A consumer brand sells small camera drones to beginners and hobby flyers, and has them made under contract. It needs a foldable camera quadcopter that goes into a jacket pocket or day bag with its blades on, opens by hand in seconds and sends live 720p video to a phone. Owners fly it indoors and in calm, dry weather. They land it hard, often on one foot, and want to see ahead and straight down without landing to reset the view. They swap batteries in the field without tools, and charge the spare from the micro-USB leads that the brand already packs. Worn or broken blades must be replaceable at home with a small screwdriver.

The maker is a plastics moulder with a hand assembly line. Its presses take no mould with more than two side slides, and the line works with electric screwdrivers.

| Need | Target or limit |
|---|---|
| Yearly volume | 60,000 |
| Folded, blades on | at most 150 x 180 x 45 mm |
| Open, over the rotor circles | at most 370 x 370 mm |
| Flying mass | at most 180 g |
| Flight time on one charge | 18 minutes |
| Mean power in flight | at most 18.5 W |
| Battery voltage | 3.7 V nominal, to suit the brand's chargers |
| Lift at full throttle | 0.8 N from each rotor |
| Hard landing | 10 N on any one foot, from below or from the side |
| Camera view | level to 90° down, set from the handset |
| Folding and battery change | by hand, no tools |

**Design reasoning**

Sizes are in mm. The origin is on the ground under the middle of the four rotors, with the nose toward -y and z up.

## Decisions

**1. Propellers: 153 across.** I design to 165 g, or 1.62 N, so each rotor hovers at 0.405 N. Full lift is 4 x 0.8 = 3.2 N, 2.0 times the weight. For a 153 disc the ideal hover power is 0.405^1.5 / √(2 x 1.2 x 0.0184) = 1.2 W a rotor. With motor and blade losses I estimate 18.4 W for the craft, or 5.0 A. Ideal power rises as the diameter falls, so 100 propellers would need about 27 W, over the 18.5 W limit. Propellers of 200 with 20 between discs would span 420, over the 370 limit. With 153 discs at 178 across and 173 fore and aft, the gaps are 25 and 20.

**2. One 1,600 mAh cell, and a landing before it is empty.** It holds 3.7 x 1.6 = 5.92 Wh, which lasts 0.32 h, or 19.2 minutes, at 18.5 W. A cell of 1,500 mAh, 5 shorter, would be empty at 18 minutes, with nothing left to land on, and a craft that runs empty falls. The main board therefore keeps the craft below 30 m. Once the mean voltage at the motor bridges over 10 seconds falls to 3.4 V, it lands the craft by itself at 1 m/s, in half a minute at most, while the owner can still steer. A second 32.5 g cell in parallel would bring the craft to 198 g, over the limit. The cell is rated 15 A. Each motor bridge therefore cuts off at 3.5 A: 4 x 3.5 + 0.7 for the rest = 14.7 A.

**3. Folded arms lie side by side.** The hinges stand at x ±46.1, y ±55.3, each 53 from its rotor. If front and rear arms folded by the same 115°, their pods, 19.6 across, would have their centres only 6.6 apart. Folding one rotor above the other needs two stacks of about 23, or 46, over the 45 height. So the front arms swing 140° and end inboard at x ±33.3, and the rear ones swing 115° and end outboard at x ±56.2. The pods then clear each other by 4.4. The price is an order: front arms first, with the blades turned out of the way.

**4. A hinge that clicks and does not rattle.** A friction screw would hold the arm but give it no definite open place. Instead, a wave spring in a cup pushes an acetal shim up. Its two ridges drop into notches under the arm.
- Spring: 2.4 of compression x 7 N/mm = 17 N, rising to 20 N at the click.
- Turning: the motor's reaction is at most 9.3 N mm. The ridges hold 17 x 5.1 x tan 40° = 73 N mm before friction.
- Lifting: full thrust tips the arm with 0.8 x 53 = 42 N mm, before its own weight is taken off. The spring keeps it seated against the roof's 9.5 ring up to 17 x 4.75 = 81 N mm.
- Stop: the square end of the arm's root meets the shoulder's wall when open.

The post is 6.9 across and held at both ends, by the lower shell and by the ring. A 10 N knock under a foot gives 530 N mm. This lifts the arm off its seat until its hub bears on the post. If the post carried all of it, its weakest section (6.9 outside, 4.0 inside) would see 530 / 28.6 = 19 MPa, about half of ABS's yield. From one side, a knock folds the arm past its click; from the other, the stop must take at least 530 / 9.9 = 54 N.

**5. Shells that split at z 15.5.** The lower shell carries everything, so the line can build upward. One top moulding over all four shoulders would need slides at four arm slots, and two is the limit. The top shell therefore keeps the rear shoulders, and two separate covers close the front ones. Their joint slants at 45°, so the top shell traps them. Covers make the front softer than a one-piece roof. A 1.2 bulkhead across the lower shell at y -30.8 ties the posts of both sides together.

**6. Direct-drive brushless motors.** Geared brushed motors would add a gear pair at each rotor and brushes that wear. Full thrust needs about 7,500 rpm, also late in a charge. A 1503 outrunner wound for 3,000 rpm/V, with 0.45 ohm in the loop, would need 7,500 / 3,000 + 2.4 x 0.45 = 3.6 V at its bridge, and fall short below that. So it is wound for 3,600 rpm/V. Leads and bridge are about 0.1 ohm of the loop, and fewer turns of thicker wire bring the winding's 0.35 down to 0.24. At 2.9 A, 7,500 / 3,600 + 2.9 x 0.34 = 3.1 V is then enough, which leaves 0.3 V under the landing voltage for the sag at full throttle. The craft's current then rises from 5.0 to 12.3 A, so the cell, its protection board, the contacts and the main switch may have 0.3 / 7.3 = 0.041 ohm together. The higher current costs about 0.3 W in hover, which the 18.4 W includes. Two 1.5 x 4 x 2 ball bearings carry the shaft. Full thrust takes 2.9 A x 2.65 = 7.7 N mm against 6 continuous, so it is for bursts.

**7. Hinged blades.** A one-piece propeller would take a strike stiffly; hinged PA6 blades swing aside. They turn on metal sleeves 5.25 from the axis, under a PC clip. At 7,500 rpm a blade of about 0.85 g pulls with 0.00085 x 785² x 0.036 = 19 N. That bends a sleeve with 19 x 1.4 / 5.2 = 5 MPa and pulls the blade's eye with 19 / (2 x 1.1 x 2.6) = 3.3 MPa, both far below yield.

**8. Camera tilt through one gear pair.** A servo in line with the camera needs 20.6 + 15.5 = 36.1 of width, more than the whole 36 nose. It sits behind instead and drives a sector of a 32-tooth wheel with a 20-tooth pinion. The 90° tilt takes 144° of its 180°. Holding a 3 g camera needs well under 1 N mm; the drive gives 10 steadily. Ribs under and over the servo keep the gears in mesh.

**9. Battery by hand.** The pack slides into a flared bay and pushes a sprung bolt aside, which shuts behind its lug. A knob under the belly draws the bolt back. Two bronze contacts press with 2.2 N each. A micro-USB socket in the pack's front end charges it.

**10. Wires through a moving hinge.** Three 26 AWG phase wires and two light wires rise beside each hub, on the side that the arm folds to, where their span is the same open and folded. A loop of slack and a slotted fork protect the plugs. The camera's lead leaves through its hollow trunnion. The main board floats between silicone washers.

## Making

- **Shells, covers, bezel, bay, button, camera and battery cases:** ABS, injection moulded; shell walls 1.2, draft 1°, or 0.6° on fitting faces. The top shell takes two slides, the bezel one.
- **Arms and arm covers:** moulded PC-ABS, for knocks. Each arm is open below, so its core draws straight.
- **Shims, battery lock, pinion:** moulded acetal, because they slide.
- **Feet and clips:** moulded PC. **Blades:** moulded PA6, in two hands.
- **Contacts:** stamped phosphor bronze, gold plated. **Lock spring:** coiled stainless wire.
- **Boards:** etched FR4, the main one with four layers.
- **Bought:** motors, servo, camera, video and flow modules, cell, wave springs, plugs and 69 screws.

## Assembly and service

1. Build each arm: motor, light board, foot, cover.
2. Into the lower shell put the lock, modules, servo, camera and pinion, then the bezel.
3. Screw in the bay, then the main board with its contacts.
4. Drop springs, shims and arms on the posts; lay the wires in their forks and plug them in.
5. Add shoulder covers, button and top shell, and drive twelve screws from below.
6. Fit blades and clips; weld the pack and slide it in.

A blade change takes three screws at one clip. Removing the top shell exposes every plug on the main board.

## Check against the brief

| Target | Verdict |
|---|---|
| 60,000 a year | not shown yet; the top shell uses both slides allowed, but cavities and line hours for 240,000 arms and 4.1 million screws a year must be worked out |
| Folded 150 x 180 x 45 | met: 132 x 160 x 39, blades laid along the body |
| Open 370 x 370 | met: 331 x 326 |
| 180 g | to be tested; budget and estimate 165 g |
| 18 minutes | to be tested; at 18.5 W the charge lasts 19.2 minutes to empty, and the landing takes at most 0.5 of the 1.2 minutes over 18. A craft that runs empty falls, so a flight must show that the voltage at the bridges falls to 3.4 V no sooner than 18 minutes, and that the cell then still has that half minute in it |
| 18.5 W | to be tested; estimate 18.4 W in hover at 165 g |
| 3.7 V | met: one cell, 3.7 V nominal |
| 0.8 N a rotor | to be tested, at the end of a charge too: it needs 3.1 V at the bridges, and the craft lands at 3.4 V. The test must show that full throttle pulls this voltage down by no more than the 0.3 V between, and that the 2.9 A stays clear of the 3.5 A cut-off |
| 10 N on a foot | to be tested; the post's 19 MPa leaves out stress peaks at its corners, and repeated landings. These, the arm's root and the stop must be worked out before release |
| View level to 90° down | met: 90 x 32 / 20 = 144° of the servo's 180° |
| No tools | met: an arm clicks over at about 3 N on its pod, and the battery's knob takes 4.5 N |
| Live 720p video | to be tested; the camera gives 720p, but the Wi-Fi link to a phone isn't shown |

Weak spots:
- The arms' first bending mode, estimated at 45 Hz in front and 60 Hz at the rear, lies below the hover speed of 89 Hz. The rotors pass through it at each start. How far the arms then swing is still to be worked out; if too far, the rotors must be balanced more finely.
- The front arms give more than the rear ones, despite the bulkhead.
- The current limit leaves only 0.3 A below the cell's rating. The cut-offs must hold within 0.3 / 14 = 2%, or be set lower.
- The estimated power lies only 0.1 W below its limit, so the craft must not grow heavier, and must lose weight if it draws more in flight.
- Motors and vents are open, so the craft is for dry weather only.

design.py (build123d, millimetres) builds the pieces and their assembly, and ends with product, the parts list, where each made piece names the folder of its shop programs. Its other words: bodies: what moves as one, the first standing still; joins: how the copies of a body hold; joints: a tree, each at 0 in the pose drawn; after: joints that move first; holds_by: the pair that keeps a setting, or hand, or load; couples: gears, screws, belts and cables; followers: pushed along until they touch; springs: their two ends; cables: drawn only; order: each copy with the way it comes from, and how far; show: about six seconds of the product at work; comes_out: pulls right out; bends: pressed aside as the other moves; yearly: how many are made in a year; spec: the ratings, loads, sizes and flows of such a product; drives: what moves each axis; tools: tool points with their payload; balances: it walks, flies, swims or balances. Part 1 of 3:

FILE: design.py
"""Folding camera quadcopter with four brushless rotors. The nose points to -y; the left side is +x."""

from functools import cache
from math import acos, atan2, copysign, cos, degrees, hypot, pi, radians, sin, tan

from build123d import *


# Axes
ROTOR_X, ROTOR_Y = 89, 86.5
ARM_L, ARM_ANGLE = 53, 36
HINGE_X = ROTOR_X - ARM_L * cos(radians(ARM_ANGLE))
HINGE_Y = ROTOR_Y - ARM_L * sin(radians(ARM_ANGLE))
FOLD_FRONT, FOLD_REAR = 140, 115
TILT_Y, TILT_Z, TILT = -58, 17, 90  # camera's axis and travel
PIVOT_R, BLADE_SWING = 5.25, (110, 115)  # forward and backward
PACK_TRAVEL, PACK_OVERTRAVEL, SHOW_TURNS = 65, 0.4, 8
THRUST, KNOCK = 0.8, 10  # newtons at each rotor, twice the weight in all; on one foot, in a hard landing
PARKED = 73  # a rotor's blades stand so far off the body's line while its neighbour's arm folds
# name: side, end, angle of the blades, sense of rotation seen from above
CORNERS = {"front left": (1, -1, 45, -1), "front right": (-1, -1, 132, 1), "rear left": (1, 1, 126, 1), "rear right": (-1, 1, 50, -1)}

# Mouldings and their screws
WALL, RIB_T, TALL_RIB_T, ROOT_R, DRAFT, FIT_DRAFT = 1.2, 0.9, 1, 0.4, 1, 0.6
SCREW_D, PILOT_D, CLEAR_D, BOSS_D, WELL_D = 1.7, 1.35, 1.9, 3.6, 3.6  # thread-forming screw for plastics
FINE_D, FINE_PILOT_D = 1.4, 1.15  # the smaller one, for the boards
POST_D, SEAT = 5.9, 1.1  # hollow post round a screw's head, and the floor that the head bears on

# Body. Control net of the left half of the upper skin: rows from nose to tail, points from the crown outward.
SKIN = [
    [(0, -78, 30.5), (6.5, -78, 30), (12, -78, 27), (15.5, -78, 22.5), (17, -78, 15), (18, -78, 2), (27, -79, 2), (42, -84, 2)],
    [(0, -62.5, 33.5), (6.5, -62, 33.5), (13, -61.5, 30.5), (17, -61.5, 23.5), (18, -60, 16.5), (17.5, -60.5, 2), (34, -68, 2), (48, -77, 2)],
    [(0, -54, 34.5), (6.5, -54, 34.5), (13, -55, 31.5), (17.5, -55.5, 25), (18, -52, 16), (20, -52, 3), (38, -62.5, 3), (52, -71, 3)],
    [(0, -48.5, 35), (7, -48, 35.5), (14, -50, 31.5), (16.5, -50, 25.5), (20, -52, 22.5), (25, -56, 21.5), (38.5, -63, 21), (52.5, -70.5, 20.5)],
    [(0, -42, 35.5), (9, -42, 35.5), (13.5, -43.5, 32), (17, -44.5, 29), (21, -48.5, 29), (28.5, -53.5, 28), (40, -61, 27), (53.5, -69, 24.5)],
    [(0, -33.5, 36), (9, -33.5, 36.5), (14.5, -34, 32.5), (17.5, -35, 29.5), (22.5, -38, 29), (33.5, -46, 28), (45.5, -54, 26.5), (57.5, -63, 24.5)],
    [(0, -23, 37), (10.5, -25, 36.5), (14.5, -24.5, 34), (18, -23, 30), (22.5, -27, 30.5), (38, -36.5, 28), (49, -47.5, 27), (61.5, -58, 24.5)],
    [(0, -15, 37), (10.5, -15, 37.5), (16, -16.5, 34), (19, -14.5, 29), (24.5, -14.5, 26.5), (33.5, -29.5, 19.5), (49, -43.5, 20.5), (62.5, -56.5, 20)],
    [(0, -8, 37.5), (10.5, -8.5, 37), (15, -8, 35.5), (21.5, -8.5, 26), (21, -9, 15), (27, -21.5, 3), (46.5, -43.5, 3), (62.5, -56.5, 3)],
    [(0, 1.5, 37.5), (10.5, 2, 38), (16.5, 2, 35.5), (22.5, 2, 26.5), (22.5, -5.5, 14.5), (21, -2, 2), (45, -0.5, 2), (66, 0, 2)],
    [(0, 11, 38), (10, 11.5, 37), (18, 12, 37), (23.5, 8, 27.5), (25, 11, 18), (30.5, 24, 3), (46, 42.5, 3), (62.5, 56.5, 3)],
    [(0, 18.5, 37), (9.5, 18, 37.5), (20, 20, 35.5), (27, 23.5, 31), (33.5, 26.5, 24), (40, 32.5, 22.5), (51, 44.5, 21.5), (63, 56.5, 19)],
    [(0, 28.5, 37), (11.5, 28, 36.5), (20, 28, 34), (27, 30.5, 32), (33, 34, 30.5), (40, 41, 29), (50, 49.5, 27), (61, 59, 25.5)],
    [(0, 37.5, 35.5), (10, 39.5, 35), (16.5, 41, 34), (24, 43.5, 31.5), (30.5, 44.5, 29.5), (37, 47.5, 28), (46.5, 56, 26.5), (57.5, 63.5, 25)],
    [(0, 47, 34), (8, 47, 34), (14.5, 48.5, 32.5), (21, 50, 31), (27, 51.5, 30), (34.5, 55.5, 28), (44, 61, 26.5), (54, 68.5, 25)],
    [(0, 48.5, 26.5), (7, 49, 26.5), (13, 50, 27), (19.5, 52.5, 26), (26.5, 56, 25), (33, 59.5, 23.5), (41, 64, 23), (52.5, 70.5, 20.5)],
    [(0, 49.5, 10), (7, 49.5, 10), (13.5, 51, 10), (19, 53, 10), (26, 56.5, 10), (32, 59.5, 10), (42, 65, 10), (52, 71, 10)],
]
SEAM = 15.5  # height at which the shells meet
BELLY = 0.4  # the lower shell is the upper skin turned over and flattened to this share
NOSE_Y, NOSE_RAKE = -61.6, 23  # the nose's face at the seam, and its overhang
TIP_U, TIP_R, TIP_LEAN, LIP_R = 8, 16.5, 6, 1.3  # end of a shoulder beyond its hinge, its radius in plan, its lean and its rounded lip
SLOT_TOP, SLOT_R = 23.5, 4.6  # opening that an arm folds into
SLOT_REAR_X, SLOT_FRONT = 39.5, 31  # where it ends at the rear; its length behind a front hinge
PROUD, JOINT_GAP = 0.3, 0.1  # the shoulder covers stand over the top shell, with a gap along the joint
CHEEK = [(6.1, -74, 30.7), (6.1, -68, 31.7), (6.2, -64, 32.6), (6.8, -61, 33), (8.6, -58.5, 32.7), (11.3, -55.5, 31.8), (13.4, -49, 31.2), (15, -41, 31),
         (16.3, -32, 31.1), (17.9, -22, 30.7), (19.2, -15, 29.2), (20.4, -11.3, 26.3), (21.4, -9.7, 22), (22.2, -9.3, 16), (22.5, -9.1, 10)]  # line of that joint
RECESS = 0.25  # depth of grooves and dimples
VENT_X, VENT_W = (15.3, 26.7), 1.2
VENTS = [(16.6, 29.1), (22.3, 33.2), (27.1, 36.7), (31.7, 39.9), (35.7, 42.6), (39.1, 45.2), (42.2, 47.6)]  # y at the inner and outer end
VENT_OPEN = (0.25, 0.7)  # every second groove is open between these shares of its length
DOT_U, DOT_PITCH, DOT_D = -22, 3, (2.3, 1.1)  # pattern on the shoulder covers: middle, pitch, largest and smallest dot
DOTS = {3: range(0, 2), 2: range(-1, 4), 1: range(-2, 6), 0: range(-2, 6), -1: (-3, -2, -1, 0, 3, 4, 5), -2: range(-3, 4), -3: range(-3, 2)}
OPEN_DOTS = {1: range(0, 3), 0: range(-1, 5), -1: range(0, 1)}
SCALLOP, SCALLOP_R = (-4.5, 13.5, 11.5), 4  # in the lower edge of a front shoulder: centre, from the hinge, and radius
# Shell screws on the left side: x, y, height of the head's seat
HINGE_SEAT = 18.7
TOP_SCREWS = [(HINGE_X, HINGE_Y, HINGE_SEAT), (20.5, 16, 25), (13.4, -30.3, 25)]
COVER_SCREWS = [(HINGE_X, -HINGE_Y, HINGE_SEAT), (21.5, -31, 21.5), (28.5, -51.3, 19.3)]
SHELL_SCREW_L, WAFER_SCREW_L, MODULE_SCREW_L = 6, 5, 4
BULKHEAD_Y, BULKHEAD_TOP, BULKHEAD_NOTCH = -30.8, 24, 18.3  # wall between the front shoulders; the modules' leads pass over its lower middle
BELLY_VENTS = [(20.5, 30, 14), (23.5, 31, 14), (12, -21, 7)]  # x, y, length

# Button
BUTTON_Y, BUTTON_L, BUTTON_W, BUTTON_TOP, BUTTON_STROKE = 4.5, 18, 8.6, 38.6, 0.25
BUTTON_UNDER, BUTTON_FLANGE_T, BUTTON_PLAY = 34.3, 0.95, 0.4  # the play keeps the shell from pressing the switch
COLLAR_Z = BUTTON_UNDER + BUTTON_FLANGE_T + BUTTON_PLAY
SWITCH_W, SWITCH_H, SWITCH_BODY_H, PLUNGER_D = 6, 4.3, 3.5, 3.5  # tactile switch 6 x 6 x 4.3

# Nose bezel: left half of its outline (x, z), its thickness, and the camera's opening
BEZEL = [(0, 32.5), (5.7, 32.1), (10.9, 30.1), (15, 26.2), (17.4, 20.4), (18, 15.5), (17, 12.4), (14.7, 10.5), (10, 8.8), (0, 8)]
BEZEL_T, OPENING_W, OPENING_TOP, TAB_W = 2.2, 21.6, 24.8, 3.8
TRUNNION_D, TRUNNION_BORE, TRUNNION_X, TRUNNION_PLAY = 5.2, 3.3, 12.6, 0.05  # the camera's plug passes the bore; the play is a side
SADDLE_FRONT, SADDLE_RISE = 3.95, 0.95  # the saddles reach so far before the axis, and follow the nose so far above the seam
BEZEL_SCREW = (12.8, -52.6)
TAB_DRAFT = (BEZEL_SCREW[1] + TAB_W / 2 - TILT_Y) * tan(radians(FIT_DRAFT))  # a tab's underside falls so far from its end to the camera's axis
TAB_Z = TILT_Z + TRUNNION_D / 2 + TRUNNION_PLAY + TAB_DRAFT  # underside of the screws' tabs at their ends

# Arms, measured from the hinge
ARM_TOP, ARM_SEAM, ARM_UNDER, ARM_WALL = 22.8, 17, 15.8, 1.1
ARM_ROOT_W, ARM_TAPER, ARM_LEAN, ARM_EDGE_R = 19.8, 6.4, 8, 3
BARREL_R, BARREL_TOP, BARREL_WALL = 8, 21, 1
BORE_D, HUB_D, WINDOW_W = 7.1, 9.4, (14.3, 12.5)  # the window for the wires, at its foot and its top
POD_D, POD_TOP, POD_FLOOR, POD_BLEND = 19.6, 25.5, 21.7, 1.5
FOOT_D, FOOT_TIP_D, FLANGE_D, FOOT_WALL = 10.8, 7, 13.6, 1.1
LIGHT_T, LIGHT_HOLE_D, LIGHT_PADS = 0.8, 0.7, [(3, 2), (3, -2)]
WAFER_D, WAFER_H, POD_SCREW_R, POD_SCREW_ANGLE, POD_BOSS_D = 3, 0.5, 7.5, 60, 3.4  # the pod's two bosses also key the foot and the light board
BEAM_SCREWS, COVER_PAD_H = (13, 33), 0.2
POD_SCREWS = [(POD_SCREW_R * cos(radians(POD_SCREW_ANGLE)), way * POD_SCREW_R * sin(radians(POD_SCREW_ANGLE))) for way in (1, -1)]
ARM_SCREWS = [(u, 0) for u in BEAM_SCREWS] + [(ARM_L + u, v) for u, v in POD_SCREWS]

# Hinges. A spring of 17 to 20 N presses the shim's ridges into the arm's notches, and the arm against the roof's ring.
# That holds 0.16 N m against the rotor's 0.009, and keeps the arm seated up to 80 N mm against the 35 of full thrust.
HINGE_D, HINGE_TOP, HINGE_ROOT_R, RING_D, RING_BORE = 6.9, 24.3, 0.5, 9.5, 7.05
CUP_D, CUP_BORE, CUP_FLOOR, CUP_TOP = 14.8, 12.35, 12.5, ARM_UNDER - 0.1
WAVE_D, WAVE_BORE, WAVE_H = 11.8, 9.4, 1.9  # crest-to-crest wave spring for a bore of 12 and a shaft of 9, as fitted
SHIM_D, SHIM_BORE, SHIM_Z, SHIM_SKIRT, SHIM_TRAVEL = 12.2, 7.35, CUP_FLOOR + WAVE_H, 0.9, 0.5
EAR_W, EAR_R, EAR_PLAY, EAR_ANGLES = 2, 7.3, 0.06, (60, 160, 270)  # uneven, so that a shim goes into its cup one way only
EAR_LEAD, SHIM_LEAD = 0.5, 0.2  # lead-ins: the free spring holds the shim above its cup until the shells are drawn together
DETENT_W, DETENT_H, DETENT_FLANK, DETENT_TRACKS = 1.8, 0.55, 40, [(4.1, 5), (5.2, 5.95)]
# The notches lie a front fold and a rear fold apart. Each cup turns its shim so that the arm swings from one notch to the next, and meets none between.
NOTCHES = (0, FOLD_FRONT, FOLD_FRONT + FOLD_REAR)
SHIM_TURN = {(1, -1): NOTCHES[1], (-1, -1): NOTCHES[0], (1, 1): NOTCHES[1], (-1, 1): NOTCHES[2]}

# Motor 1503 and propeller
MOTOR_Z, BELL_TOP, BELL_D, BELL_H = POD_FLOOR + ARM_WALL, 33.6, 18.4, 7.7
MOTOR_H = BELL_TOP - MOTOR_Z
MOTOR_BOLT_R, BASE_H, TUBE_D, TUBE_H, SHAFT_D = 5, 2.2, 5.4, 7.6, 1.5
STATOR_D, STATOR_Z, STATOR_H, SLOTS, POLES = 15, 3.7, 3, 9, 12
BEARING_D, BEARING_H = 4, 2  # 1.5 x 4 x 2
EYE_D, SLEEVE_D, SLEEVE_H, CLIP_T, CLIP_R, CLIP_FLOOR = 6.2, 3.8, 2.8, 1.8, 3.3, 1.2
CLIP_SEAT, PIVOT_SCREW_L = 0.3, 4  # depth to which the bell's sleeves enter the clip
# radius from the rotor's axis, leading edge, trailing edge, height over the bell, pitch angle, thickness
BLADE = [(PIVOT_R, 2.5, 2.5, 1.4, 0, 1.8), (8, 2.8, 3, 1.6, 9, 1.6), (11, 3.5, 4.2, 2.3, 18, 1.4), (15, 4.4, 5.8, 3, 22.5, 1.3), (19, 5.1, 7.7, 3.3, 22.5, 1.2),
         (24, 5.5, 9.1, 3.4, 21, 1.2), (30, 5.6, 9.5, 3.5, 18.5, 1.15), (38, 5.5, 9.1, 3.6, 16, 1.1), (46, 5.3, 8.2, 3.7, 14, 1.05), (54, 5, 7, 3.8, 12, 1),
         (62, 4.5, 5.6, 3.9, 10, 0.9), (69.5, 3.9, 4, 4.1, 8, 0.85), (76.5, 3.1, 2.4, 4.3, 6, 0.8)]
BLADE_EDGE, CAMBER = 0.5, 0.04
HUB_SCREW_L, PINION_SCREW_L = 3, 4

# Camera, measured from its axis
CAMERA_W, CAMERA_H, CAMERA_FRONT, CAMERA_R, CAMERA_WALL = 20.6, 14.6, 9.5, 3, 1.1
LENS_X, LENS_D, FACE_T, FACE_RIM, FACE_SUNK = 5, 7, 1.35, 0.9, 0.15
SENSOR_Y, SENSOR_BOARD, SENSOR_GAP = -3.2, (17.6, 1, 8.8), 0.03  # the gap is a side, for glue
MODULE, SECTOR_TEETH, PINION_TEETH, GEAR_W, BACKLASH = 0.5, 32, 20, 2.3, 0.06
MESH_ANGLE = degrees(atan2(5, 12))
GEAR_CENTRES = MODULE * (SECTOR_TEETH + PINION_TEETH) / 2
SERVO_AT = Vector(LENS_X - 1.6, TILT_Y + GEAR_CENTRES * cos(radians(MESH_ANGLE)), TILT_Z + GEAR_CENTRES * sin(radians(MESH_ANGLE)))
SERVO_LUGS, SERVO_SHAFT_D, SERVO_FLAT = [(-9.4, 14.2), (-2, 14.2)], 3.2, 1.2
SERVO_H, SERVO_RIB_W, SERVO_RIB_GAP = 8.2, 6, 0.1  # the servo's free end lies on a rib of the floor, and under one of the roof with that gap
SERVO_RIB_Y = SERVO_AT.Y - 2.8  # the floor's rib stands before this line, clear of the video module, and the roof's behind it

# Battery pack; only its tail shows
PACK_W, PACK_FRONT, PACK_UNDER, PACK_SEAM, PACK_TOP, PACK_WALL = 30.4, -13, 12.5, 18.5, 24.5, 1
TAIL_W, TAIL_FRONT, TAIL_END, TAIL_TOP, TAIL_SLOPE = 34.4, 46.5, 67.7, 30.1, 9
CELL, CELL_Y, CELL_TAB_X, TAPE_T = (27, 65, 9), 24.5, 4.5, 0.3
TAIL_RIBS = [(54, 15.55), (57, 15.35), (59.5, 15.15)]  # y and half width of the ribs that locate the top
PAD_Y, CONTACT_X, PACK_CHAMFER = -11.8, 10.5, 1
DIRECTOR_W, DIRECTOR_H = 0.5, 0.4  # energy director for the ultrasonic weld
MELT_T = DIRECTOR_W * DIRECTOR_H / 2 / PACK_WALL  # the film that it melts into
CONTACT_T, CONTACT_W, CONTACT_Y, CONTACT_TAIL_W, CONTACT_TAIL_OUT, CONTACT_SLOT = 0.25, 5.2, -16.2, 4.2, 0.8, (4.7, 0.6)
CONTACT_BENDS, CONTACT_R, CONTACT_RUNS = (90, 74, 45), 0.9, (14.3, 0.6, 6.9, 1)  # a hairpin: leg, foot, leaf and tip
CONTACT_FREE = 8  # the leaf stands so many degrees further out than drawn: it gives 1.2 and presses with 2.2 N
LOCK_Y, LOCK_Z, LOCK_T, LOCK_W, LOCK_TRAVEL, LOCK_PLAY = 34, 9.8, 1, 8, 4, 0.2
KNOB, KNOB_Y, KNOB_Z = 4, (-2, 2), 5.8
BOLT_X, BOLT_W, BOLT_Y, BOLT_GAP, BOLT_RAMP = -4.5, 3, 2.1, 0.2, 30  # the lug's ramp pushes the bolt aside
COIL_D, COIL_WIRE, COIL_TURNS, COIL_FREE, COIL_L = 3, 0.35, 11, 13.6, 10.5  # the lock's spring gives 2 N shut and 4.5 N open
RAIL_X, RAIL_W, RAIL_TOP, GUIDE_T = 11.7, 1.1, PACK_UNDER - 0.05, 1.4
COIL_X = RAIL_X - RAIL_W / 2 - COIL_L - 0.05

# Bay and boards
BAY_W, BAY_FRONT, BAY_END, BAY_ROOF, BAY_WALL = PACK_W + 0.6, CONTACT_Y - CONTACT_T / 2, 44, PACK_TOP + 0.3, 1.1  # the front wall backs the contacts
MOUTH_Y, MOUTH_OUT, MOUTH_UP = (40, 45.7), 2, 3.5  # where the bay flares, and how far to each side and upward
HOOK_Y, HOOK_GAP, HOOK_TOP = -12, 0.9, 24.3  # hooks on its sides for the modules' leads
BAY_SCREWS, BAY_EAR_T = [(18.8, -4), (19, 40.2)], 1.5
BOARD_W, BOARD_FRONT, BOARD_END, BOARD_Z, BOARD_T = 28, -27, 37, 28.8, 1
BOARD_TOP = BOARD_Z + BOARD_T
WASHER_T, WASHER_SQUEEZED, SHOULDER_D, BOARD_THREAD_L = 1, 0.8, 1.9, 3  # the screw's shoulder seats on the boss; the board floats between two washers
SHOULDER_L = BOARD_T + 2 * WASHER_SQUEEZED
BOARD_SEAT = BOARD_Z - WASHER_SQUEEZED
BOARD_SCREWS, BOARD_HOLE_D, BOARD_R = [(11.9, -8), (11.9, 24.4)], 2.2, 1
ARM_SOCKET_X, ARM_SOCKET_INSET, ARM_PLUG_BACK, ARM_PLUG_PITCH = 6.3, 4.5, 6, 2
ARM_PLUG, ARM_PLUG_SEAT, PLUG_GRIP = (7.8, 1.2), (0, 1.5, 0.9), 0.02
# Small sockets along the board's sides: side, y and pins. Each kind has its own number of pins, so that no plug fits a wrong one.
MODULE_SOCKETS, LIGHT_SOCKET_Y = {"servo": (-1, 3.5, 3), "flow": (1, 3.5, 4), "video": (1, 11.9, 5)}, {-1: -3, 1: 19.1}
SIDE_SOCKET_X, SIDE_PITCH, SIDE_PLUG_L, SIDE_PLUG_SEAT, SIDE_PLUG_BACK, SIDE_H = 11.2, 1.2, 3.2, (0, -0.2, 0.3), 2.8, 1.4
ANTENNA_PAD = (-12.6, 10)
MODULE_Z, MODULE_T = 13.1, 0.8
WIFI_Y, WIFI_SIZE, WIFI_SCREW_X = -42, (26, 13), 10.5
FLOW_Y, FLOW_SIZE, FLOW_SCREW_X, FLOW_LENS_D = -22.3, (18, 9), 7, 5
MODULE_SCREWS = [(WIFI_SCREW_X, WIFI_Y), (FLOW_SCREW_X, FLOW_Y)]
CAMERA_PLUG, CAMERA_PLUG_L, CAMERA_PLUG_AT = (3, 0.7), 3.4, (10.6, 4, MODULE_T + 0.6)  # its socket is on the video module

# Wires
PHASE_D, LEAD_D, CABLE_BEND = 0.8, 0.5, 3.4  # 26 and 32 AWG; radius of a bend, in diameters
ARM_WIRES = [(LEAD_D, "red", -0.3, -0.7), (PHASE_D, "blue", -0.4, 0), (PHASE_D, "yellow", 0, 0.7), (PHASE_D, "black", 0.4, 0), (LEAD_D, "white", 0.3, -0.7)]  # place in the bundle
# Runs from the hinge, the open stop toward +y. The bundle rises beside the hub; from there to the shoulder's run it is as far open as folded.
ARM_RUN = [(35, -3.1, 19.5), (13, -3.6, 19), (2, -5.95, 18.2), (-2.8, -5.25, 18.2), (-3.3, -5.25, ARM_TOP)]
SHOULDER_RUN = [(-11, 2.4, 24.5), (-15.2, 3, 24.7), (-15.4, -5, 25), (-22.2, -5, 25.2), (-22.4, 1, 25.4), (-29.5, 1, 25.4)]  # with a loop of slack
FORK_U, FORK_W, FORK_SLOT, FORK_TOP = -26.5, 4.6, 1.6, {-1: 27.5, 1: 29.3}  # a fork grips the bundle behind the loop, and the roof closes it
BODY_RUN = {-1: (14.5, -37.5, 27), 1: (17.5, 41.5, 29.4)}
SIDE_RUN_X, SIDE_RUN_Z, SIDE_RUN_STEP = 17.2, 23.2, 0.55  # the modules' leads lie along the bay, one under the other

LOW = (Align.CENTER, Align.CENTER, Align.MIN)


def slope(angle):
    return tan(radians(angle))


def both_sides(places):
    return [(side * x, *rest) for x, *rest in places for side in (1, -1)]


def block(x0, x1, y0, y1, z0, z1):
    return Solid.make_box(abs(x1 - x0), abs(y1 - y0), abs(z1 - z0), Plane((min(x0, x1), min(y0, y1), min(z0, z1))))


def post(x, y, root, tip, d, draft=DRAFT):
    """An upright boss or hole, d across at its tip, that grows by the draft toward its root."""
    high, stand = abs(tip - root), Plane((x, y, root), z_dir=(0, 0, tip - root))
    return Solid.make_cone(d / 2 + high * slope(draft), d / 2, high, stand) if draft else Solid.make_cylinder(d / 2, high, stand)


def rib(x0, x1, y0, y1, root, tip, draft=DRAFT):
    """An upright rib or pocket with these edges at its tip, that grows by the draft toward its root."""
    high, more = abs(tip - root), 2 * abs(tip - root) * slope(draft)
    stand = Plane(((x0 + x1) / 2, (y0 + y1) / 2, root), x_dir=(1, 0, 0), z_dir=(0, 0, tip - root))
    return Solid.extrude_taper(Face.make_rect(abs(x1 - x0) + more, abs(y1 - y0) + more, stand), stand.z_dir * high, draft)


def pilot(x, y, mouth, end, d=PILOT_D):
    """The cored hole for a thread-forming screw."""
    return post(x, y, mouth, end, d - 0.05, FIT_DRAFT)


def hinge(side, end):
    """The place of an arm: its origin on the hinge, its x axis toward the rotor."""
    return Location((side * HINGE_X, end * HINGE_Y, 0), (0, 0, degrees(atan2(end * sin(radians(ARM_ANGLE)), side * cos(radians(ARM_ANGLE))))))


def at_shoulder(shape, side, end):
    """A feature drawn about its hinge, with the open stop toward +y, put on one of the four shoulders."""
    return shape.mirror(Plane.XZ).moved(hinge(side, end)) if side * end < 0 else shape.moved(hinge(side, end))


# ---------------------------------------------------------------- skin


def smoothed(points, steps=4):
    """Points and tangents along the cubic B-spline that these control points guide, from the first to the last."""
    guide, curve = [points[0] * 2 - points[1], *points, points[-1] * 2 - points[-2]], []
    for k in range(steps * (len(points) - 1) + 1):
        span = min(k // steps, len(points) - 2)
        t, (a, b, c, d) = k / steps - span, guide[span:span + 4]
        linear, square, cubic = (c - a) / 2, (a + c) / 2 - b, (d - a) / 6 + (b - c) / 2
        curve.append(((a + b * 4 + c) / 6 + linear * t + square * t**2 + cubic * t**3, linear + square * 2 * t + cubic * 3 * t**2))
    return curve


@cache
def skin_grid():
    """Points of the upper skin, each with its outward normal."""
    rows = [smoothed([Vector(-x, y, z) for x, y, z in row[:0:-1]] + [Vector(p) for p in row]) for row in SKIN]
    lines = [zip(smoothed([p for p, _ in column]), smoothed([way for _, way in column])) for column in zip(*rows)]
    return list(zip(*[[(p, across.cross(along).normalized()) for (p, along), (across, _) in line] for line in lines]))


@cache
def under_skin(offset):
    """All that lies under the upper skin, when that is moved outward by offset."""
    points = [[p + normal * offset for p, normal in row] for row in skin_grid()]
    return Solid.extrude(Face.make_surface_from_array_of_points(points, min_deg=3), (0, 0, -60))


@cache
def over_belly(wall):
    """All that lies over the belly, or over the inside of a wall of that thickness."""
    moved = [[p - normal * wall for p, normal in row] for row in skin_grid()]
    points = [[(p.X, p.Y, SEAM + wall - BELLY * (p.Z + wall - SEAM)) for p in row] for row in moved]
    return Solid.extrude(Face.make_surface_from_array_of_points(points, min_deg=3), (0, 0, 40))


def nose_plane(forward=0):
    return Plane((0, NOSE_Y - forward, SEAM), x_dir=(1, 0, 0), z_dir=(0, -1, -slope(NOSE_RAKE)))


def before_nose():
    return Solid.make_box(60, 80, 30, nose_plane()).translate(nose_plane().y_dir * -40 + Vector(-30, 0, 0))


def beyond_tip(inset, level, lean):
    """What lies past the arc at a shoulder's end; the arc is true at the height level and leans in above it."""
    with BuildPart() as past:
        add(block(-1, 25, -17, 17, 5, 32))
        add(post(TIP_U - TIP_R, 0, 0, 35, 2 * (TIP_R - inset - (35 - level) * slope(lean)), lean), mode=Mode.SUBTRACT)
    return past.part


def lips(skin):
    """The edges where the skin meets the ends of the shoulders."""
    return [edge for face in skin.faces().filter_by(GeomType.CONE) for edge in face.edges() if edge.center().Z > SEAM]


def arm_way(length):
    """The opening in a shoulder's end and side that the arm swings in, to that length behind the hinge."""
    with BuildPart() as way:
        with BuildSketch(Plane.YZ):
            Polygon((-22, 10), (14, 10), (14, SLOT_TOP - 4.3), (6.8, SLOT_TOP), (-22, SLOT_TOP), align=None)
        extrude(amount=14)
        add(block(-length, 0, -22, 0, 10, SLOT_TOP))
    return way.part


def front_slot_end():
    with BuildPart() as end:
        add(Solid.make_cylinder(SLOT_R, 22, Plane((SLOT_R - SLOT_FRONT, 0, SLOT_TOP - SLOT_R), z_dir=(0, -1, 0))))
        add(rib(-SLOT_FRONT, -1, -21, -1, 10, SLOT_TOP - SLOT_R + 0.2, 2))
    return end.part


def rear_slot_end(side):
    """The round end of a rear arm's slot; a slide forms it from the front."""
    with BuildPart() as end:
        with BuildSketch(Plane.XZ.offset(8.4 - HINGE_Y)):
            with Locations((side * (SLOT_REAR_X + 7), SLOT_TOP - SLOT_R)):
                SlotOverall(14, 2 * SLOT_R)
                Rectangle(12.8, SLOT_R, align=(Align.CENTER, Align.MAX))
        extrude(amount=140)
    return end.part


def cheek(gap, curve=Spline):
    """The left shoulder cover's share of the skin. The joint slants at 45 degrees, so that the top shell traps the cover."""
    view = Plane((22, 0, 22), x_dir=(0, 1, 0), z_dir=(1, 0, 1))
    line = [view.to_local_coords(Vector(p)) for p in CHEEK]
    line = [(p.X - gap, p.Y - gap) for p in line]
    with BuildPart() as share:
        with BuildSketch(view.offset(-22)):
            with BuildLine():
                curve(*line)
                Polyline(line[-1], (line[-1][0], -50), (-90, -50), (-90, line[0][1]), line[0])
            make_face()
        extrude(amount=60)
    return share.part


def roof_bosses(screws):
    """Bosses that hang from the roof into the lower shell's posts; at a hinge a ring holds the post's end and takes the arm's thrust."""
    with BuildPart() as bosses:
        for x, y, seat in screws:
            add(post(x, y, 40, seat + SEAT, BOSS_D, FIT_DRAFT))
            add(pilot(x, y, seat, seat + SHELL_SCREW_L + 2), mode=Mode.SUBTRACT)
            if seat == HINGE_SEAT:
                add(post(x, y, 30, ARM_TOP, RING_D) - post(x, y, ARM_TOP, 31, RING_BORE - 0.18, FIT_DRAFT))
    return bosses.part


def vent_slots(vents, start, stop, width):
    with BuildPart() as slots:
        with BuildSketch(Plane.XY.offset(27)):
            for inner, outer in vents:
                line = Edge.make_line((VENT_X[0], inner), (VENT_X[1], outer))
                SlotCenterPoint(line @ ((start + stop) / 2), line @ stop, width)
            mirror(about=Plane.YZ)
        extrude(amount=13)
    return slots.part


def dots(pattern, skip=None):
    """Upright pins at the places of the shoulder cover's pattern; they shrink away from its middle."""
    with BuildPart() as pins:
        with BuildSketch(Plane.XY.offset(20)):
            for row, columns in pattern.items():
                for column in (c for c in columns if not skip or c not in skip.get(row, ())):
                    with Locations((DOT_U + column * DOT_PITCH, row * DOT_PITCH)):
                        Circle(max(round(DOT_D[0] - 0.22 * hypot(column - 0.3, 1.7 * row), 1), DOT_D[1]) / 2)
        extrude(amount=14)
    return at_shoulder(pins.part, 1, -1)


def tail_notch():
    """The opening that the battery's tail fills."""
    with BuildPart() as notch:
        with BuildSketch(Plane.XZ.offset(-BAY_END - 1)) as mouth:
            with Locations((0, PACK_UNDER - 0.2)):
                Trapezoid(TAIL_W + 1.2, TAIL_TOP - PACK_UNDER + 0.5, 88.5, align=(Align.CENTER, Align.MIN))
            fillet(mouth.vertices().group_by(Axis.Y)[-1], 6.4)
        extrude(amount=-12)
    return notch.part


# ---------------------------------------------------------------- shells


@cache
def top_shell_skin():
    with BuildPart() as skin:
        add(under_skin(0) & block(-70, 70, -72, 80, SEAM - 2, 45))
        add([at_shoulder(beyond_tip(0, SLOT_TOP, TIP_LEAN), side, 1) for side in (1, -1)], mode=Mode.SUBTRACT)
        fillet(lips(skin), LIP_R)
        add(vent_slots(VENTS, 0, 1, VENT_W) - under_skin(-RECESS), mode=Mode.SUBTRACT)
        with BuildSketch(Plane((0, BUTTON_Y, BUTTON_TOP - 0.7))):  # dish round the button
            SlotOverall(BUTTON_L + 6, BUTTON_W + 6, rotation=90)
        extrude(amount=-0.9, taper=68, mode=Mode.SUBTRACT)
    return skin.part


def top_shell_openings():
    return [*(at_shoulder(arm_way(9), side, 1) for side in (1, -1)), tail_notch(), before_nose()]


@cache
def top_shell_room():
    with BuildPart() as room:
        add(under_skin(-WALL) & block(-71, 71, -73, 81, SEAM - 1, 45))
        add([at_shoulder(beyond_tip(WALL, SLOT_TOP, TIP_LEAN), side, 1) for side in (1, -1)], mode=Mode.SUBTRACT)
        add(block(-95, 95, -100, 95, 0, SEAM))
        add(top_shell_openings())
        add([rear_slot_end(side) for side in (1, -1)])
        add([cheek(0), cheek(0).mirror(Plane.YZ)])
        with BuildSketch(Plane((0, BUTTON_Y, COLLAR_Z))):  # guide for the button
            SlotOverall(BUTTON_L + 3, BUTTON_W + 3, rotation=90)
        extrude(amount=4, mode=Mode.SUBTRACT)
        add(roof_bosses(both_sides(TOP_SCREWS)), mode=Mode.SUBTRACT)
        over_servo = SERVO_AT.Z + SERVO_H / 2 + SERVO_RIB_GAP  # a rib keeps the pinion from climbing out of mesh
        add(rib(-SERVO_RIB_W / 2, SERVO_RIB_W / 2, SERVO_RIB_Y, SERVO_RIB_Y + TALL_RIB_T, 40, over_servo, FIT_DRAFT), mode=Mode.SUBTRACT)
        with BuildSketch(Plane((0, BUTTON_Y, COLLAR_Z - 1))):
            SlotOverall(BUTTON_L + 0.4, BUTTON_W + 0.4, rotation=90)
        extrude(amount=6)
        add(vent_slots(VENTS[1::2], *VENT_OPEN, VENT_W - 0.2))
    return room.part


def make_top_shell():
    with BuildPart() as shell:
        add(top_shell_skin())
        add(top_shell_room(), mode=Mode.SUBTRACT)
    return shell.part


@cache
def shoulder_cover_skin():
    with BuildPart() as skin:
        add(under_skin(PROUD) & block(-12, 70, -72, 0, SEAM - 2, 45))
        add(at_shoulder(beyond_tip(0, SLOT_TOP, TIP_LEAN), 1, -1), mode=Mode.SUBTRACT)
        fillet(lips(skin), LIP_R)
        add(cheek(JOINT_GAP), mode=Mode.INTERSECT)
        add(dots(DOTS, skip=OPEN_DOTS) - under_skin(PROUD - RECESS), mode=Mode.SUBTRACT)
    return skin.part


def shoulder_cover_openings():
    return [at_shoulder(arm_way(SLOT_FRONT - SLOT_R), 1, -1), at_shoulder(front_slot_end(), 1, -1), before_nose()]


@cache
def shoulder_cover_room():
    with BuildPart() as room:
        add(under_skin(PROUD - WALL) & block(-13, 71, -73, 1, SEAM - 1, 45))
        add(at_shoulder(beyond_tip(WALL, SLOT_TOP, TIP_LEAN), 1, -1), mode=Mode.SUBTRACT)
        add(block(-40, 95, -100, 25, 0, SEAM))
        add(shoulder_cover_openings())
        add(roof_bosses(COVER_SCREWS), mode=Mode.SUBTRACT)
        add(dots(OPEN_DOTS))
    return room.part


@cache
def make_left_shoulder_cover():
    with BuildPart() as cover:
        add(shoulder_cover_skin())
        add(shoulder_cover_room(), mode=Mode.SUBTRACT)
    return cover.part


def make_right_shoulder_cover():
    with BuildPart() as cover:
        mirror(make_left_shoulder_cover(), about=Plane.YZ)
    return cover.part


def hinge_post():
    return post(0, 0, 5, HINGE_TOP, HINGE_D, FIT_DRAFT)


def hinge_pocket(side, end):
    """The room for spring and shim in a hinge's cup, with slots for the shim's ears."""
    with BuildPart() as pocket:
        add(post(0, 0, CUP_TOP, CUP_FLOOR, CUP_BORE, FIT_DRAFT) - hinge_post())
        fillet(pocket.edges().group_by(Axis.Z)[0].sort_by(SortBy.LENGTH)[0], HINGE_ROOT_R)
        slot = rib(SHIM_D / 2 - 0.5, CUP_D / 2 + 0.3, -(EAR_W + EAR_PLAY) / 2, (EAR_W + EAR_PLAY) / 2, CUP_TOP, SHIM_Z - SHIM_TRAVEL, FIT_DRAFT)
        add([slot.rotate(Axis.Z, SHIM_TURN[side, end] + angle) for angle in EAR_ANGLES])
    return pocket.part.moved(hinge(side, end))


def wire_fork(end):
    """A blade that stands across a shoulder, with a flared slot for the arm's wires."""
    _, v, z = SHOULDER_RUN[-1]
    top, half = FORK_TOP[end], FORK_SLOT / 2
    with BuildPart() as fork:
        add(rib(FORK_U - TALL_RIB_T / 2, FORK_U + TALL_RIB_T / 2, v - FORK_W / 2, v + FORK_W / 2, 5, top, FIT_DRAFT))
        with BuildSketch(Plane.YZ.offset(FORK_U)):
            outline = [(half, z - 1), (half + 0.03, top - 0.7), (half + 0.5, top)]
            Polygon(*[(v + y, high) for y, high in outline], *[(v - y, high) for y, high in outline[::-1]], align=None)
        extrude(amount=1, both=True, mode=Mode.SUBTRACT)
    return fork.part


def battery_rail(side):
    """A rail that the pack slides on; it runs flush into the sill of the opening. The lock runs in a gap; in the left rail a pier is the seat of its spring."""
    x0, x1 = side * RAIL_X - RAIL_W / 2, side * RAIL_X + RAIL_W / 2
    with BuildPart() as rail:
        for y0, y1 in ((PACK_FRONT - 1, LOCK_Y - LOCK_W / 2 - LOCK_PLAY), (LOCK_Y + LOCK_W / 2 + 0.07, BAY_END + 7)):
            add(rib(x0, x1, y0, y1, 5, RAIL_TOP, FIT_DRAFT))
        add(rib(x0, x1, LOCK_Y - LOCK_W, LOCK_Y + LOCK_W, 5, LOCK_Z - 0.05, FIT_DRAFT))
        if side > 0:
            add(rib(x0, x1, LOCK_Y - COIL_D / 2 + 0.05, LOCK_Y + COIL_D / 2 - 0.05, 5, RAIL_TOP, FIT_DRAFT))
    return rail.part


def bulkhead():
    """A wall across the floor. It ties each shoulder cover's inner post to the top shell's post, and the two sides to each other."""
    inner, outer, faces = TOP_SCREWS[-1][0], COVER_SCREWS[1][0], (BULKHEAD_Y - WALL / 2, BULKHEAD_Y + WALL / 2)
    with BuildPart() as wall:
        add(rib(-inner, inner, *faces, 5, BULKHEAD_NOTCH, FIT_DRAFT))
        add([rib(side * inner, side * outer, *faces, 5, BULKHEAD_TOP, FIT_DRAFT) for side in (1, -1)])
    return wall.part


def lower_shell_fittings():
    """Posts, ribs and saddles that stand on the lower shell's floor."""
    floor = 5
    with BuildPart() as fittings:
        for side, end, *_ in CORNERS.values():
            pin = hinge_post()
            cup = [post(0, 0, floor, CUP_TOP, CUP_D, FIT_DRAFT), rib(4, TIP_U - 1, -5.6, 5.6, floor, SEAM - 0.3, FIT_DRAFT)]  # tied to the shoulder's end
            add([solid.moved(hinge(side, end)) for solid in (pin.chamfer(0.4, None, pin.edges().group_by(Axis.Z)[-1]), *cup)])
            add(at_shoulder(wire_fork(end), side, end))
        add(bulkhead())
        add(rib(-SERVO_RIB_W / 2, SERVO_RIB_W / 2, SERVO_RIB_Y - TALL_RIB_T, SERVO_RIB_Y, floor, SERVO_AT.Z - SERVO_H / 2, FIT_DRAFT))  # rest for the servo
        for x, y, seat in both_sides(TOP_SCREWS + COVER_SCREWS):
            top = HINGE_TOP if seat == HINGE_SEAT else seat + SEAT + 1.5
            if seat != HINGE_SEAT:
                add(post(x, y, floor, top, POST_D, FIT_DRAFT))
            add(Solid.make_cone(BOSS_D / 2 + 0.1, BOSS_D / 2 + 0.2, top - seat - SEAT, Plane((x, y, seat + SEAT))), mode=Mode.SUBTRACT)
            add(post(x, y, seat - 0.5, top, CLEAR_D, 0), mode=Mode.SUBTRACT)
        for side in (1, -1):
            add(battery_rail(side))
            inner = side * (CAMERA_W / 2 + 0.45)  # saddle for the camera's trunnion
            add(rib(inner, inner + side * 1.4, TILT_Y - SADDLE_FRONT, BEZEL_SCREW[1], floor, TAB_Z - 0.15, FIT_DRAFT))
        with BuildSketch(Plane.YZ):
            with Locations((TILT_Y, TILT_Z)):
                Circle(TRUNNION_D / 2 + TRUNNION_PLAY)
                Trapezoid(TRUNNION_D + 2 * TRUNNION_PLAY + 8 * slope(DRAFT), 4, 90 + DRAFT, align=(Align.CENTER, Align.MIN))
        extrude(amount=TRUNNION_X + 1, both=True, mode=Mode.SUBTRACT)
        for way in (1, -1):  # cheeks that guide the lock beside its bolt
            face = LOCK_Y + way * (LOCK_W / 2 + (0.07 if way > 0 else LOCK_PLAY))
            add(rib(BOLT_X - BOLT_W, BOLT_X + BOLT_W, face, face + way * GUIDE_T, floor, LOCK_Z + LOCK_T - 0.1, FIT_DRAFT))
        bosses = [(*p, SEAM) for p in both_sides(BAY_SCREWS)] + [(*p, TAB_Z - 0.02) for p in both_sides([BEZEL_SCREW])]
        for x, y, top in bosses + [(SERVO_AT.X + x, SERVO_AT.Y + y, SERVO_AT.Z - 1) for x, y in SERVO_LUGS]:
            add(post(x, y, floor, top, BOSS_D, FIT_DRAFT))
            add(pilot(x, y, top, top - SHELL_SCREW_L), mode=Mode.SUBTRACT)
        for x, y in both_sides(MODULE_SCREWS):
            add(post(x, y, floor, MODULE_Z, BOSS_D - 0.4, FIT_DRAFT))
            add(pilot(x, y, MODULE_Z, MODULE_Z - MODULE_SCREW_L + 0.1, FINE_PILOT_D), mode=Mode.SUBTRACT)
    return fittings.part


@cache
def lower_shell_skin():
    with BuildPart() as skin:
        add(over_belly(0) & block(-70, 70, -72, 80, 0, 35))
        add([at_shoulder(beyond_tip(0, SEAM, -4), side, end) for side, end, *_ in CORNERS.values()], mode=Mode.SUBTRACT)
        add(before_nose() & block(-40, 40, -90, 0, 0, SEAM + SADDLE_RISE), mode=Mode.SUBTRACT)
        add([post(x, y, 0, seat, WELL_D, FIT_DRAFT) for x, y, seat in both_sides(TOP_SCREWS + COVER_SCREWS)], mode=Mode.SUBTRACT)
        add([at_shoulder(Solid.make_sphere(SCALLOP_R, Plane(SCALLOP)), side, -1) for side in (1, -1)], mode=Mode.SUBTRACT)
    return skin.part


@cache
def lower_shell_room():
    with BuildPart() as room:
        add(over_belly(WALL) & block(-71, 71, -73, 81, 0, SEAM + 1))
        add([at_shoulder(beyond_tip(WALL, SEAM, -4), side, end) for side, end, *_ in CORNERS.values()], mode=Mode.SUBTRACT)
        add(block(-95, 95, -100, 95, SEAM, 45))
        add(rib(-TAIL_W / 2 - 0.2, TAIL_W / 2 + 0.2, BAY_END + 2.2, BAY_END + 14, SEAM + 1, RAIL_TOP, 2))  # battery's opening
        add(rib(BOLT_X - BOLT_W / 2 - 1, BOLT_X + BOLT_W / 2 + 0.6, LOCK_Y + 6, BAY_END + 13, SEAM, LOCK_Z + LOCK_T - 0.1, 2))  # way for the battery's lug
        add(rib(-CAMERA_W / 2 - 0.2, CAMERA_W / 2 + 0.2, -70, TILT_Y + CAMERA_H / 2 + 0.3, SEAM + 1, 5, 0.5))  # the camera looks down through this
        add(lower_shell_fittings(), mode=Mode.SUBTRACT)
        add([hinge_pocket(side, end) for side, end, *_ in CORNERS.values()])
        with BuildSketch(Plane.XY.offset(5)):
            for x, y, length in both_sides(BELLY_VENTS):
                with Locations((x, y)):
                    SlotOverall(length, VENT_W, rotation=90)
            with Locations((0, FLOW_Y)):
                Circle(FLOW_LENS_D / 2 + 0.5)
            with Locations((0, LOCK_Y + sum(KNOB_Y) / 2)):  # the ends of this slot stop the lock
                RectangleRounded(KNOB + LOCK_TRAVEL + 0.08, KNOB_Y[1] - KNOB_Y[0] + 1.2, 0.5)
        extrude(amount=PACK_UNDER - 5)
    return room.part


def make_lower_shell():
    with BuildPart() as shell:
        add(lower_shell_skin())
        add(lower_shell_room(), mode=Mode.SUBTRACT)
    return shell.part


def make_nose_bezel():
    behind_nose = Plane.XZ.offset(-NOSE_Y - 5)
    with BuildPart() as bezel:
        with BuildSketch(behind_nose):
            with BuildLine():
                Spline(*BEZEL, *[(-x, z) for x, z in BEZEL[-2:0:-1]], periodic=True)
            make_face()
        extrude(amount=20)
        split(bisect_by=nose_plane(0.05))
        split(bisect_by=nose_plane(BEZEL_T), keep=Keep.BOTTOM)
        fillet(bezel.faces().filter_by(GeomType.PLANE).sort_by(Axis.Y)[0].edges(), 1.4)
        with BuildSketch(behind_nose):
            with Locations((0, OPENING_TOP)):
                RectangleRounded(OPENING_W, 24, CAMERA_R + 0.5, align=(Align.CENTER, Align.MAX))
        extrude(amount=20, mode=Mode.SUBTRACT)
        with BuildSketch(behind_nose):  # an oval recess in each leg
            with Locations(*both_sides([(13.7, 13.2)])):
                SlotOverall(3.2, 1.4)
        ovals = extrude(amount=20, mode=Mode.PRIVATE)
        add(ovals.split(nose_plane(BEZEL_T - 0.5)), mode=Mode.SUBTRACT)
        for x, y in both_sides([BEZEL_SCREW]):  # tabs that cap the camera's saddles
            with BuildSketch(Plane.XZ.offset(-y - TAB_W / 2)):
                with Locations((x + copysign(0.1, x), TAB_Z + WALL / 2)):
                    Rectangle(TAB_W, WALL)
            add(extrude(amount=16, taper=-FIT_DRAFT, mode=Mode.PRIVATE).split(nose_plane(1), Keep.BOTTOM))
            add(post(x, y, TAB_Z - 1, TAB_Z + 2, CLEAR_D, 0), mode=Mode.SUBTRACT)
    return bezel.part

def make_button():
    with BuildPart() as button:
        with BuildSketch(Plane.XY.offset(BUTTON_UNDER)):
            SlotOverall(BUTTON_L + 0.1, BUTTON_W + 0.1, rotation=90)
        extrude(amount=BUTTON_TOP - BUTTON_UNDER, taper=DRAFT)
        fillet(button.edges().group_by(Axis.Z)[-1], 1.3)
        with BuildSketch(Plane.XY.offset(BUTTON_UNDER)):  # flange under the shell
            SlotOverall(BUTTON_L + 2.2, BUTTON_W + 2.2, rotation=90)
        extrude(amount=BUTTON_FLANGE_T)
        with BuildSketch(Plane.XY.offset(BUTTON_UNDER)):
            SlotOverall(BUTTON_L - 2, BUTTON_W - 2, rotation=90)
        extrude(amount=BUTTON_TOP - WALL - BUTTON_UNDER, taper=DRAFT, mode=Mode.SUBTRACT)
        fillet(button.edges(Select.LAST).group_by(Axis.Z)[-1], ROOT_R)
        web = rib(-1.4, 1.4, -RIB_T / 2, RIB_T / 2, BUTTON_TOP - 1, BOARD_TOP + SWITCH_H)  # cross-shaped stem
        add([web, web.rotate(Axis.Z, 90)])
        with BuildSketch(Plane.XY.offset(BUTTON_TOP)):
            SlotOverall(10, 0.5, rotation=90)
        extrude(amount=-0.2, mode=Mode.SUBTRACT)
    return button.part


def bay_mouth(wall, shares):
    """The flare at the bay's mouth between two shares of its length, or the outside of a wall of that thickness round it."""
    with BuildPart() as mouth:
        for share in shares:
            with BuildSketch(Plane.XZ.offset(-MOUTH_Y[0] - share * (MOUTH_Y[1] - MOUTH_Y[0]))):
                with Locations((0, SEAM)):
                    Trapezoid(BAY_W + 0.3 + 2 * (wall + share * MOUTH_OUT), BAY_ROOF + wall + share * MOUTH_UP - SEAM, 90 - DRAFT, align=(Align.CENTER, Align.MIN))
        loft(ruled=True)
    return mouth.part


def make_battery_bay():
    half, top = BAY_W / 2, BAY_ROOF + BAY_WALL
    with BuildPart() as bay:
        add([rib(-half - BAY_WALL, half + BAY_WALL, BAY_FRONT - BAY_WALL, MOUTH_Y[0] + 1, SEAM, top), bay_mouth(BAY_WALL + 0.1, (-0.2, 1))])
        for x, y in both_sides(BAY_SCREWS):
            with BuildSketch(Plane.XY.offset(SEAM)):
                with Locations((x - copysign(1.5, x), y)):
                    RectangleRounded(7, 4.4, 1.5)
                with Locations((x, y)):
                    Circle(CLEAR_D / 2, mode=Mode.SUBTRACT)
            extrude(amount=BAY_EAR_T)
        for side in (1, -1):  # hooks for the modules' leads
            finger = half + BAY_WALL + HOOK_GAP + 0.2
            add([rib(side * half, side * (finger + WALL), HOOK_Y - 1.8, HOOK_Y + 1.8, SEAM, SEAM + BAY_EAR_T + 1),
                 rib(side * finger, side * (finger + WALL), HOOK_Y - 1.5, HOOK_Y + 1.5, SEAM, HOOK_TOP, FIT_DRAFT)])
        room = rib(-half, half, BAY_FRONT, BAY_END, SEAM, BAY_ROOF, FIT_DRAFT)
        add([room.fillet(ROOT_R, room.edges().group_by(Axis.Z)[-1].filter_by(Axis.Y)), bay_mouth(0, (-0.3, 1.1))], mode=Mode.SUBTRACT)
        add(rib(-0.5, 0.5, BAY_FRONT - 0.5, PACK_FRONT - PACK_OVERTRAVEL, BAY_ROOF + 0.1, PACK_SEAM + 2.5, FIT_DRAFT))  # stop for the battery
        for side in (1, -1):  # toes that hold the lock down
            add(rib(side * (half + 0.22), side * (half + BAY_WALL + 0.1), LOCK_Y - LOCK_W / 2, LOCK_Y + LOCK_W / 2, SEAM, LOCK_Z + LOCK_T + LOCK_PLAY, FIT_DRAFT))
        for x, y in both_sides(BOARD_SCREWS):
            add(post(x, y, top, BOARD_SEAT, BOSS_D))
            add(pilot(x, y, BOARD_SEAT, BAY_ROOF - 1, FINE_PILOT_D), mode=Mode.SUBTRACT)
        with BuildSketch(Plane.XY.offset(BAY_ROOF - 0.01)):
            with Locations((0, 12)), GridLocations(10, 11, 2, 5):
                Circle(3)
            with Locations(*both_sides([(CONTACT_X, BAY_FRONT)])):
                Rectangle(CONTACT_W + 0.6, 6.2, align=(Align.CENTER, Align.MIN))
        extrude(amount=BAY_WALL + 0.02, mode=Mode.SUBTRACT)
    return bay.part


def make_battery_lock():
    reach, knob_x, bolt_l = BAY_W / 2 + BAY_WALL + 0.5, -LOCK_TRAVEL / 2, LOCK_W / 2 - BOLT_Y
    with BuildPart() as lock:
        with BuildSketch(Plane.XY.offset(LOCK_Z)):
            with Locations((-LOCK_TRAVEL / 2, 0)):
                RectangleRounded(2 * reach + LOCK_TRAVEL, LOCK_W, 0.8)
            with Locations((COIL_X, 0)):  # a fork with a peg holds the spring
                Rectangle(reach, COIL_D + 0.4, align=(Align.MIN, Align.CENTER), mode=Mode.SUBTRACT)
                SlotOverall(2 * (COIL_L - LOCK_TRAVEL - 0.5), 1.8)
        extrude(amount=LOCK_T)
        add(rib(knob_x - KNOB / 2, knob_x + KNOB / 2, *KNOB_Y, LOCK_Z, KNOB_Z, 0.5))
        add(rib(knob_x + RIB_T - KNOB / 2, knob_x + KNOB / 2 - RIB_T, KNOB_Y[0] + RIB_T, KNOB_Y[1] - RIB_T, LOCK_Z + LOCK_T, KNOB_Z + RIB_T, 0.5), mode=Mode.SUBTRACT)
        with BuildSketch(Plane((BOLT_X - BOLT_W / 2, BOLT_Y, LOCK_Z + LOCK_T))):  # bolt, with a flank that rides on the lug's ramp
            Polygon((0, 0), (BOLT_W, 0), (BOLT_W, bolt_l), (bolt_l * slope(BOLT_RAMP), bolt_l), align=None)
        extrude(amount=PACK_UNDER - BOLT_GAP - LOCK_Z - LOCK_T, taper=DRAFT)
    return lock.part


def coil(outside, bore, length):
    with BuildPart() as spring:
        Cylinder(outside / 2, length, align=LOW)
        Cylinder(bore / 2, length, align=LOW, mode=Mode.SUBTRACT)
    return spring.part


def make_lock_spring():
    return coil(COIL_D, COIL_D - 2 * COIL_WIRE, COIL_L)


# ---------------------------------------------------------------- arms


def arm_outline(inset, start):
    """The arm's plan from start to the pod's middle."""
    half = [ARM_ROOT_W / 2 - inset - u * slope(ARM_TAPER) for u in (start, ARM_L)]
    return [(start, -half[0]), (ARM_L, -half[1]), (ARM_L, half[1]), (start, half[0])]


def arm_beam(inset):
    """The tapered beam, inset from the arm's outside."""
    high = ARM_TOP - ARM_SEAM - inset
    with BuildPart() as beam:
        with BuildSketch(Plane.XY.offset(ARM_SEAM)):
            Polygon(*arm_outline(inset, -4), align=None)
        extrude(amount=high, taper=ARM_LEAN)
        fillet(beam.edges().group_by(Axis.Z)[-1].sort_by(SortBy.LENGTH)[-2:], ARM_EDGE_R - inset)
        split(bisect_by=Plane((inset, 0, ARM_SEAM), z_dir=(1, 0, -slope(DRAFT))))
    return beam.part


def wire_window():
    """The opening in the arm's root on both sides of the hub. The roof's edge over it is round, for the wires to bend about."""
    (foot, top), roof, r = [wide / 2 for wide in WINDOW_W], ARM_TOP - ARM_WALL, ARM_WALL / 2
    with BuildPart() as window:
        with BuildSketch(Plane.YZ.offset(-HUB_D)):
            Polygon((-foot, ARM_SEAM), (foot, ARM_SEAM), (top, roof), (-top, roof), align=None)
        extrude(amount=HUB_D + ARM_WALL + 0.4)
        with BuildSketch(Plane.XZ):
            with Locations((r + 0.2, roof + r)):
                Rectangle(HUB_D + r + 0.2, ARM_WALL, align=(Align.MAX, Align.CENTER))
                Circle(r, mode=Mode.SUBTRACT)
        extrude(amount=top, both=True)
    return window.part


@cache
def make_arm():
    pod_in, roof = POD_D - 2 * ARM_WALL, ARM_TOP - ARM_WALL
    with BuildPart() as arm:
        add(arm_beam(0))
        add(post(ARM_L, 0, ARM_SEAM, POD_TOP, POD_D - 0.2, 0.7))
        neck = [e for e in arm.edges() if ARM_L - POD_D / 2 - 0.2 < e.center().X < ARM_L - 7 and ARM_SEAM + 0.5 < e.center().Z < ARM_TOP + 0.1 and e.length < 12]
        fillet(neck, POD_BLEND)
        with BuildSketch(Plane((TIP_U + 0.9, 0, ARM_TOP))):  # two pips before the shoulder's lip
            with GridLocations(1, 1.5, 1, 2):
                Rectangle(1.2, 1)
        extrude(amount=0.5, taper=10)
        # inside
        add(arm_beam(ARM_WALL) - post(ARM_L, 0, 0, 30, pod_in - 1, 0), mode=Mode.SUBTRACT)
        add([post(ARM_L, 0, ARM_SEAM, POD_FLOOR, pod_in - 0.2), post(ARM_L, 0, POD_TOP, MOTOR_Z, pod_in - 0.3)], mode=Mode.SUBTRACT)
        add(wire_window(), mode=Mode.SUBTRACT)
        add(post(0, 0, ARM_TOP, ARM_SEAM + COVER_PAD_H, HUB_D, FIT_DRAFT))
        add(rib(HUB_D / 2 - 0.5, BEAM_SCREWS[-1], -TALL_RIB_T / 2, TALL_RIB_T / 2, roof + 0.1, ARM_SEAM + COVER_PAD_H, FIT_DRAFT))  # spine
        add([post(u, 0, roof + 0.1, ARM_SEAM + COVER_PAD_H, BOSS_D) for u in BEAM_SCREWS])
        add([post(ARM_L + u, v, POD_FLOOR + 0.1, ARM_SEAM, POD_BOSS_D, FIT_DRAFT) for u, v in POD_SCREWS])
        clamp = rib(5.4, pod_in / 2 + 0.3, -0.5, 0.5, POD_FLOOR + 0.1, ARM_SEAM + FOOT_WALL + LIGHT_T)
        add([clamp.moved(Location((ARM_L, 0, 0), (0, 0, angle))) for angle in range(30, 360, 60)])
        add(post(0, 0, ARM_SEAM, ARM_TOP, BORE_D, FIT_DRAFT), mode=Mode.SUBTRACT)
        add(Solid.make_cone(BORE_D / 2 + 0.3, BORE_D / 2, 0.3, Plane.XY.offset(ARM_SEAM + COVER_PAD_H)), mode=Mode.SUBTRACT)
        add([pilot(u, v, ARM_SEAM, roof + 0.2) for u, v in ARM_SCREWS], mode=Mode.SUBTRACT)
        with BuildSketch(Plane((ARM_L, 0, POD_FLOOR))):
            Circle(2.3)
            with PolarLocations(MOTOR_BOLT_R, 3):
                Circle(0.9)
            with Locations((-6, 0)):  # way for the motor's leads; with the middle hole it makes a slot that their plug passes
                RectangleRounded(4, 4, 0.8)
                Rectangle(6, 2.6, align=(Align.MIN, Align.CENTER))
        extrude(amount=ARM_WALL, mode=Mode.SUBTRACT)
    return arm.part


def detent(angle, spare=0):
    """The shim's two ridges, or with some spare room their notches. They face each other on two tracks, so that neither drops into the other's notch."""
    with BuildPart() as ridges:
        for (inner, outer), turn in zip(DETENT_TRACKS, (angle, angle + 180)):
            with BuildSketch(Plane.YZ.rotated((0, 0, turn)).offset(inner - 2 * spare)):
                with Locations((0, CUP_TOP)):
                    Trapezoid(DETENT_W, DETENT_H + spare, DETENT_FLANK, align=(Align.CENTER, Align.MIN))
            extrude(amount=outer - inner + 4 * spare)
    return ridges.part
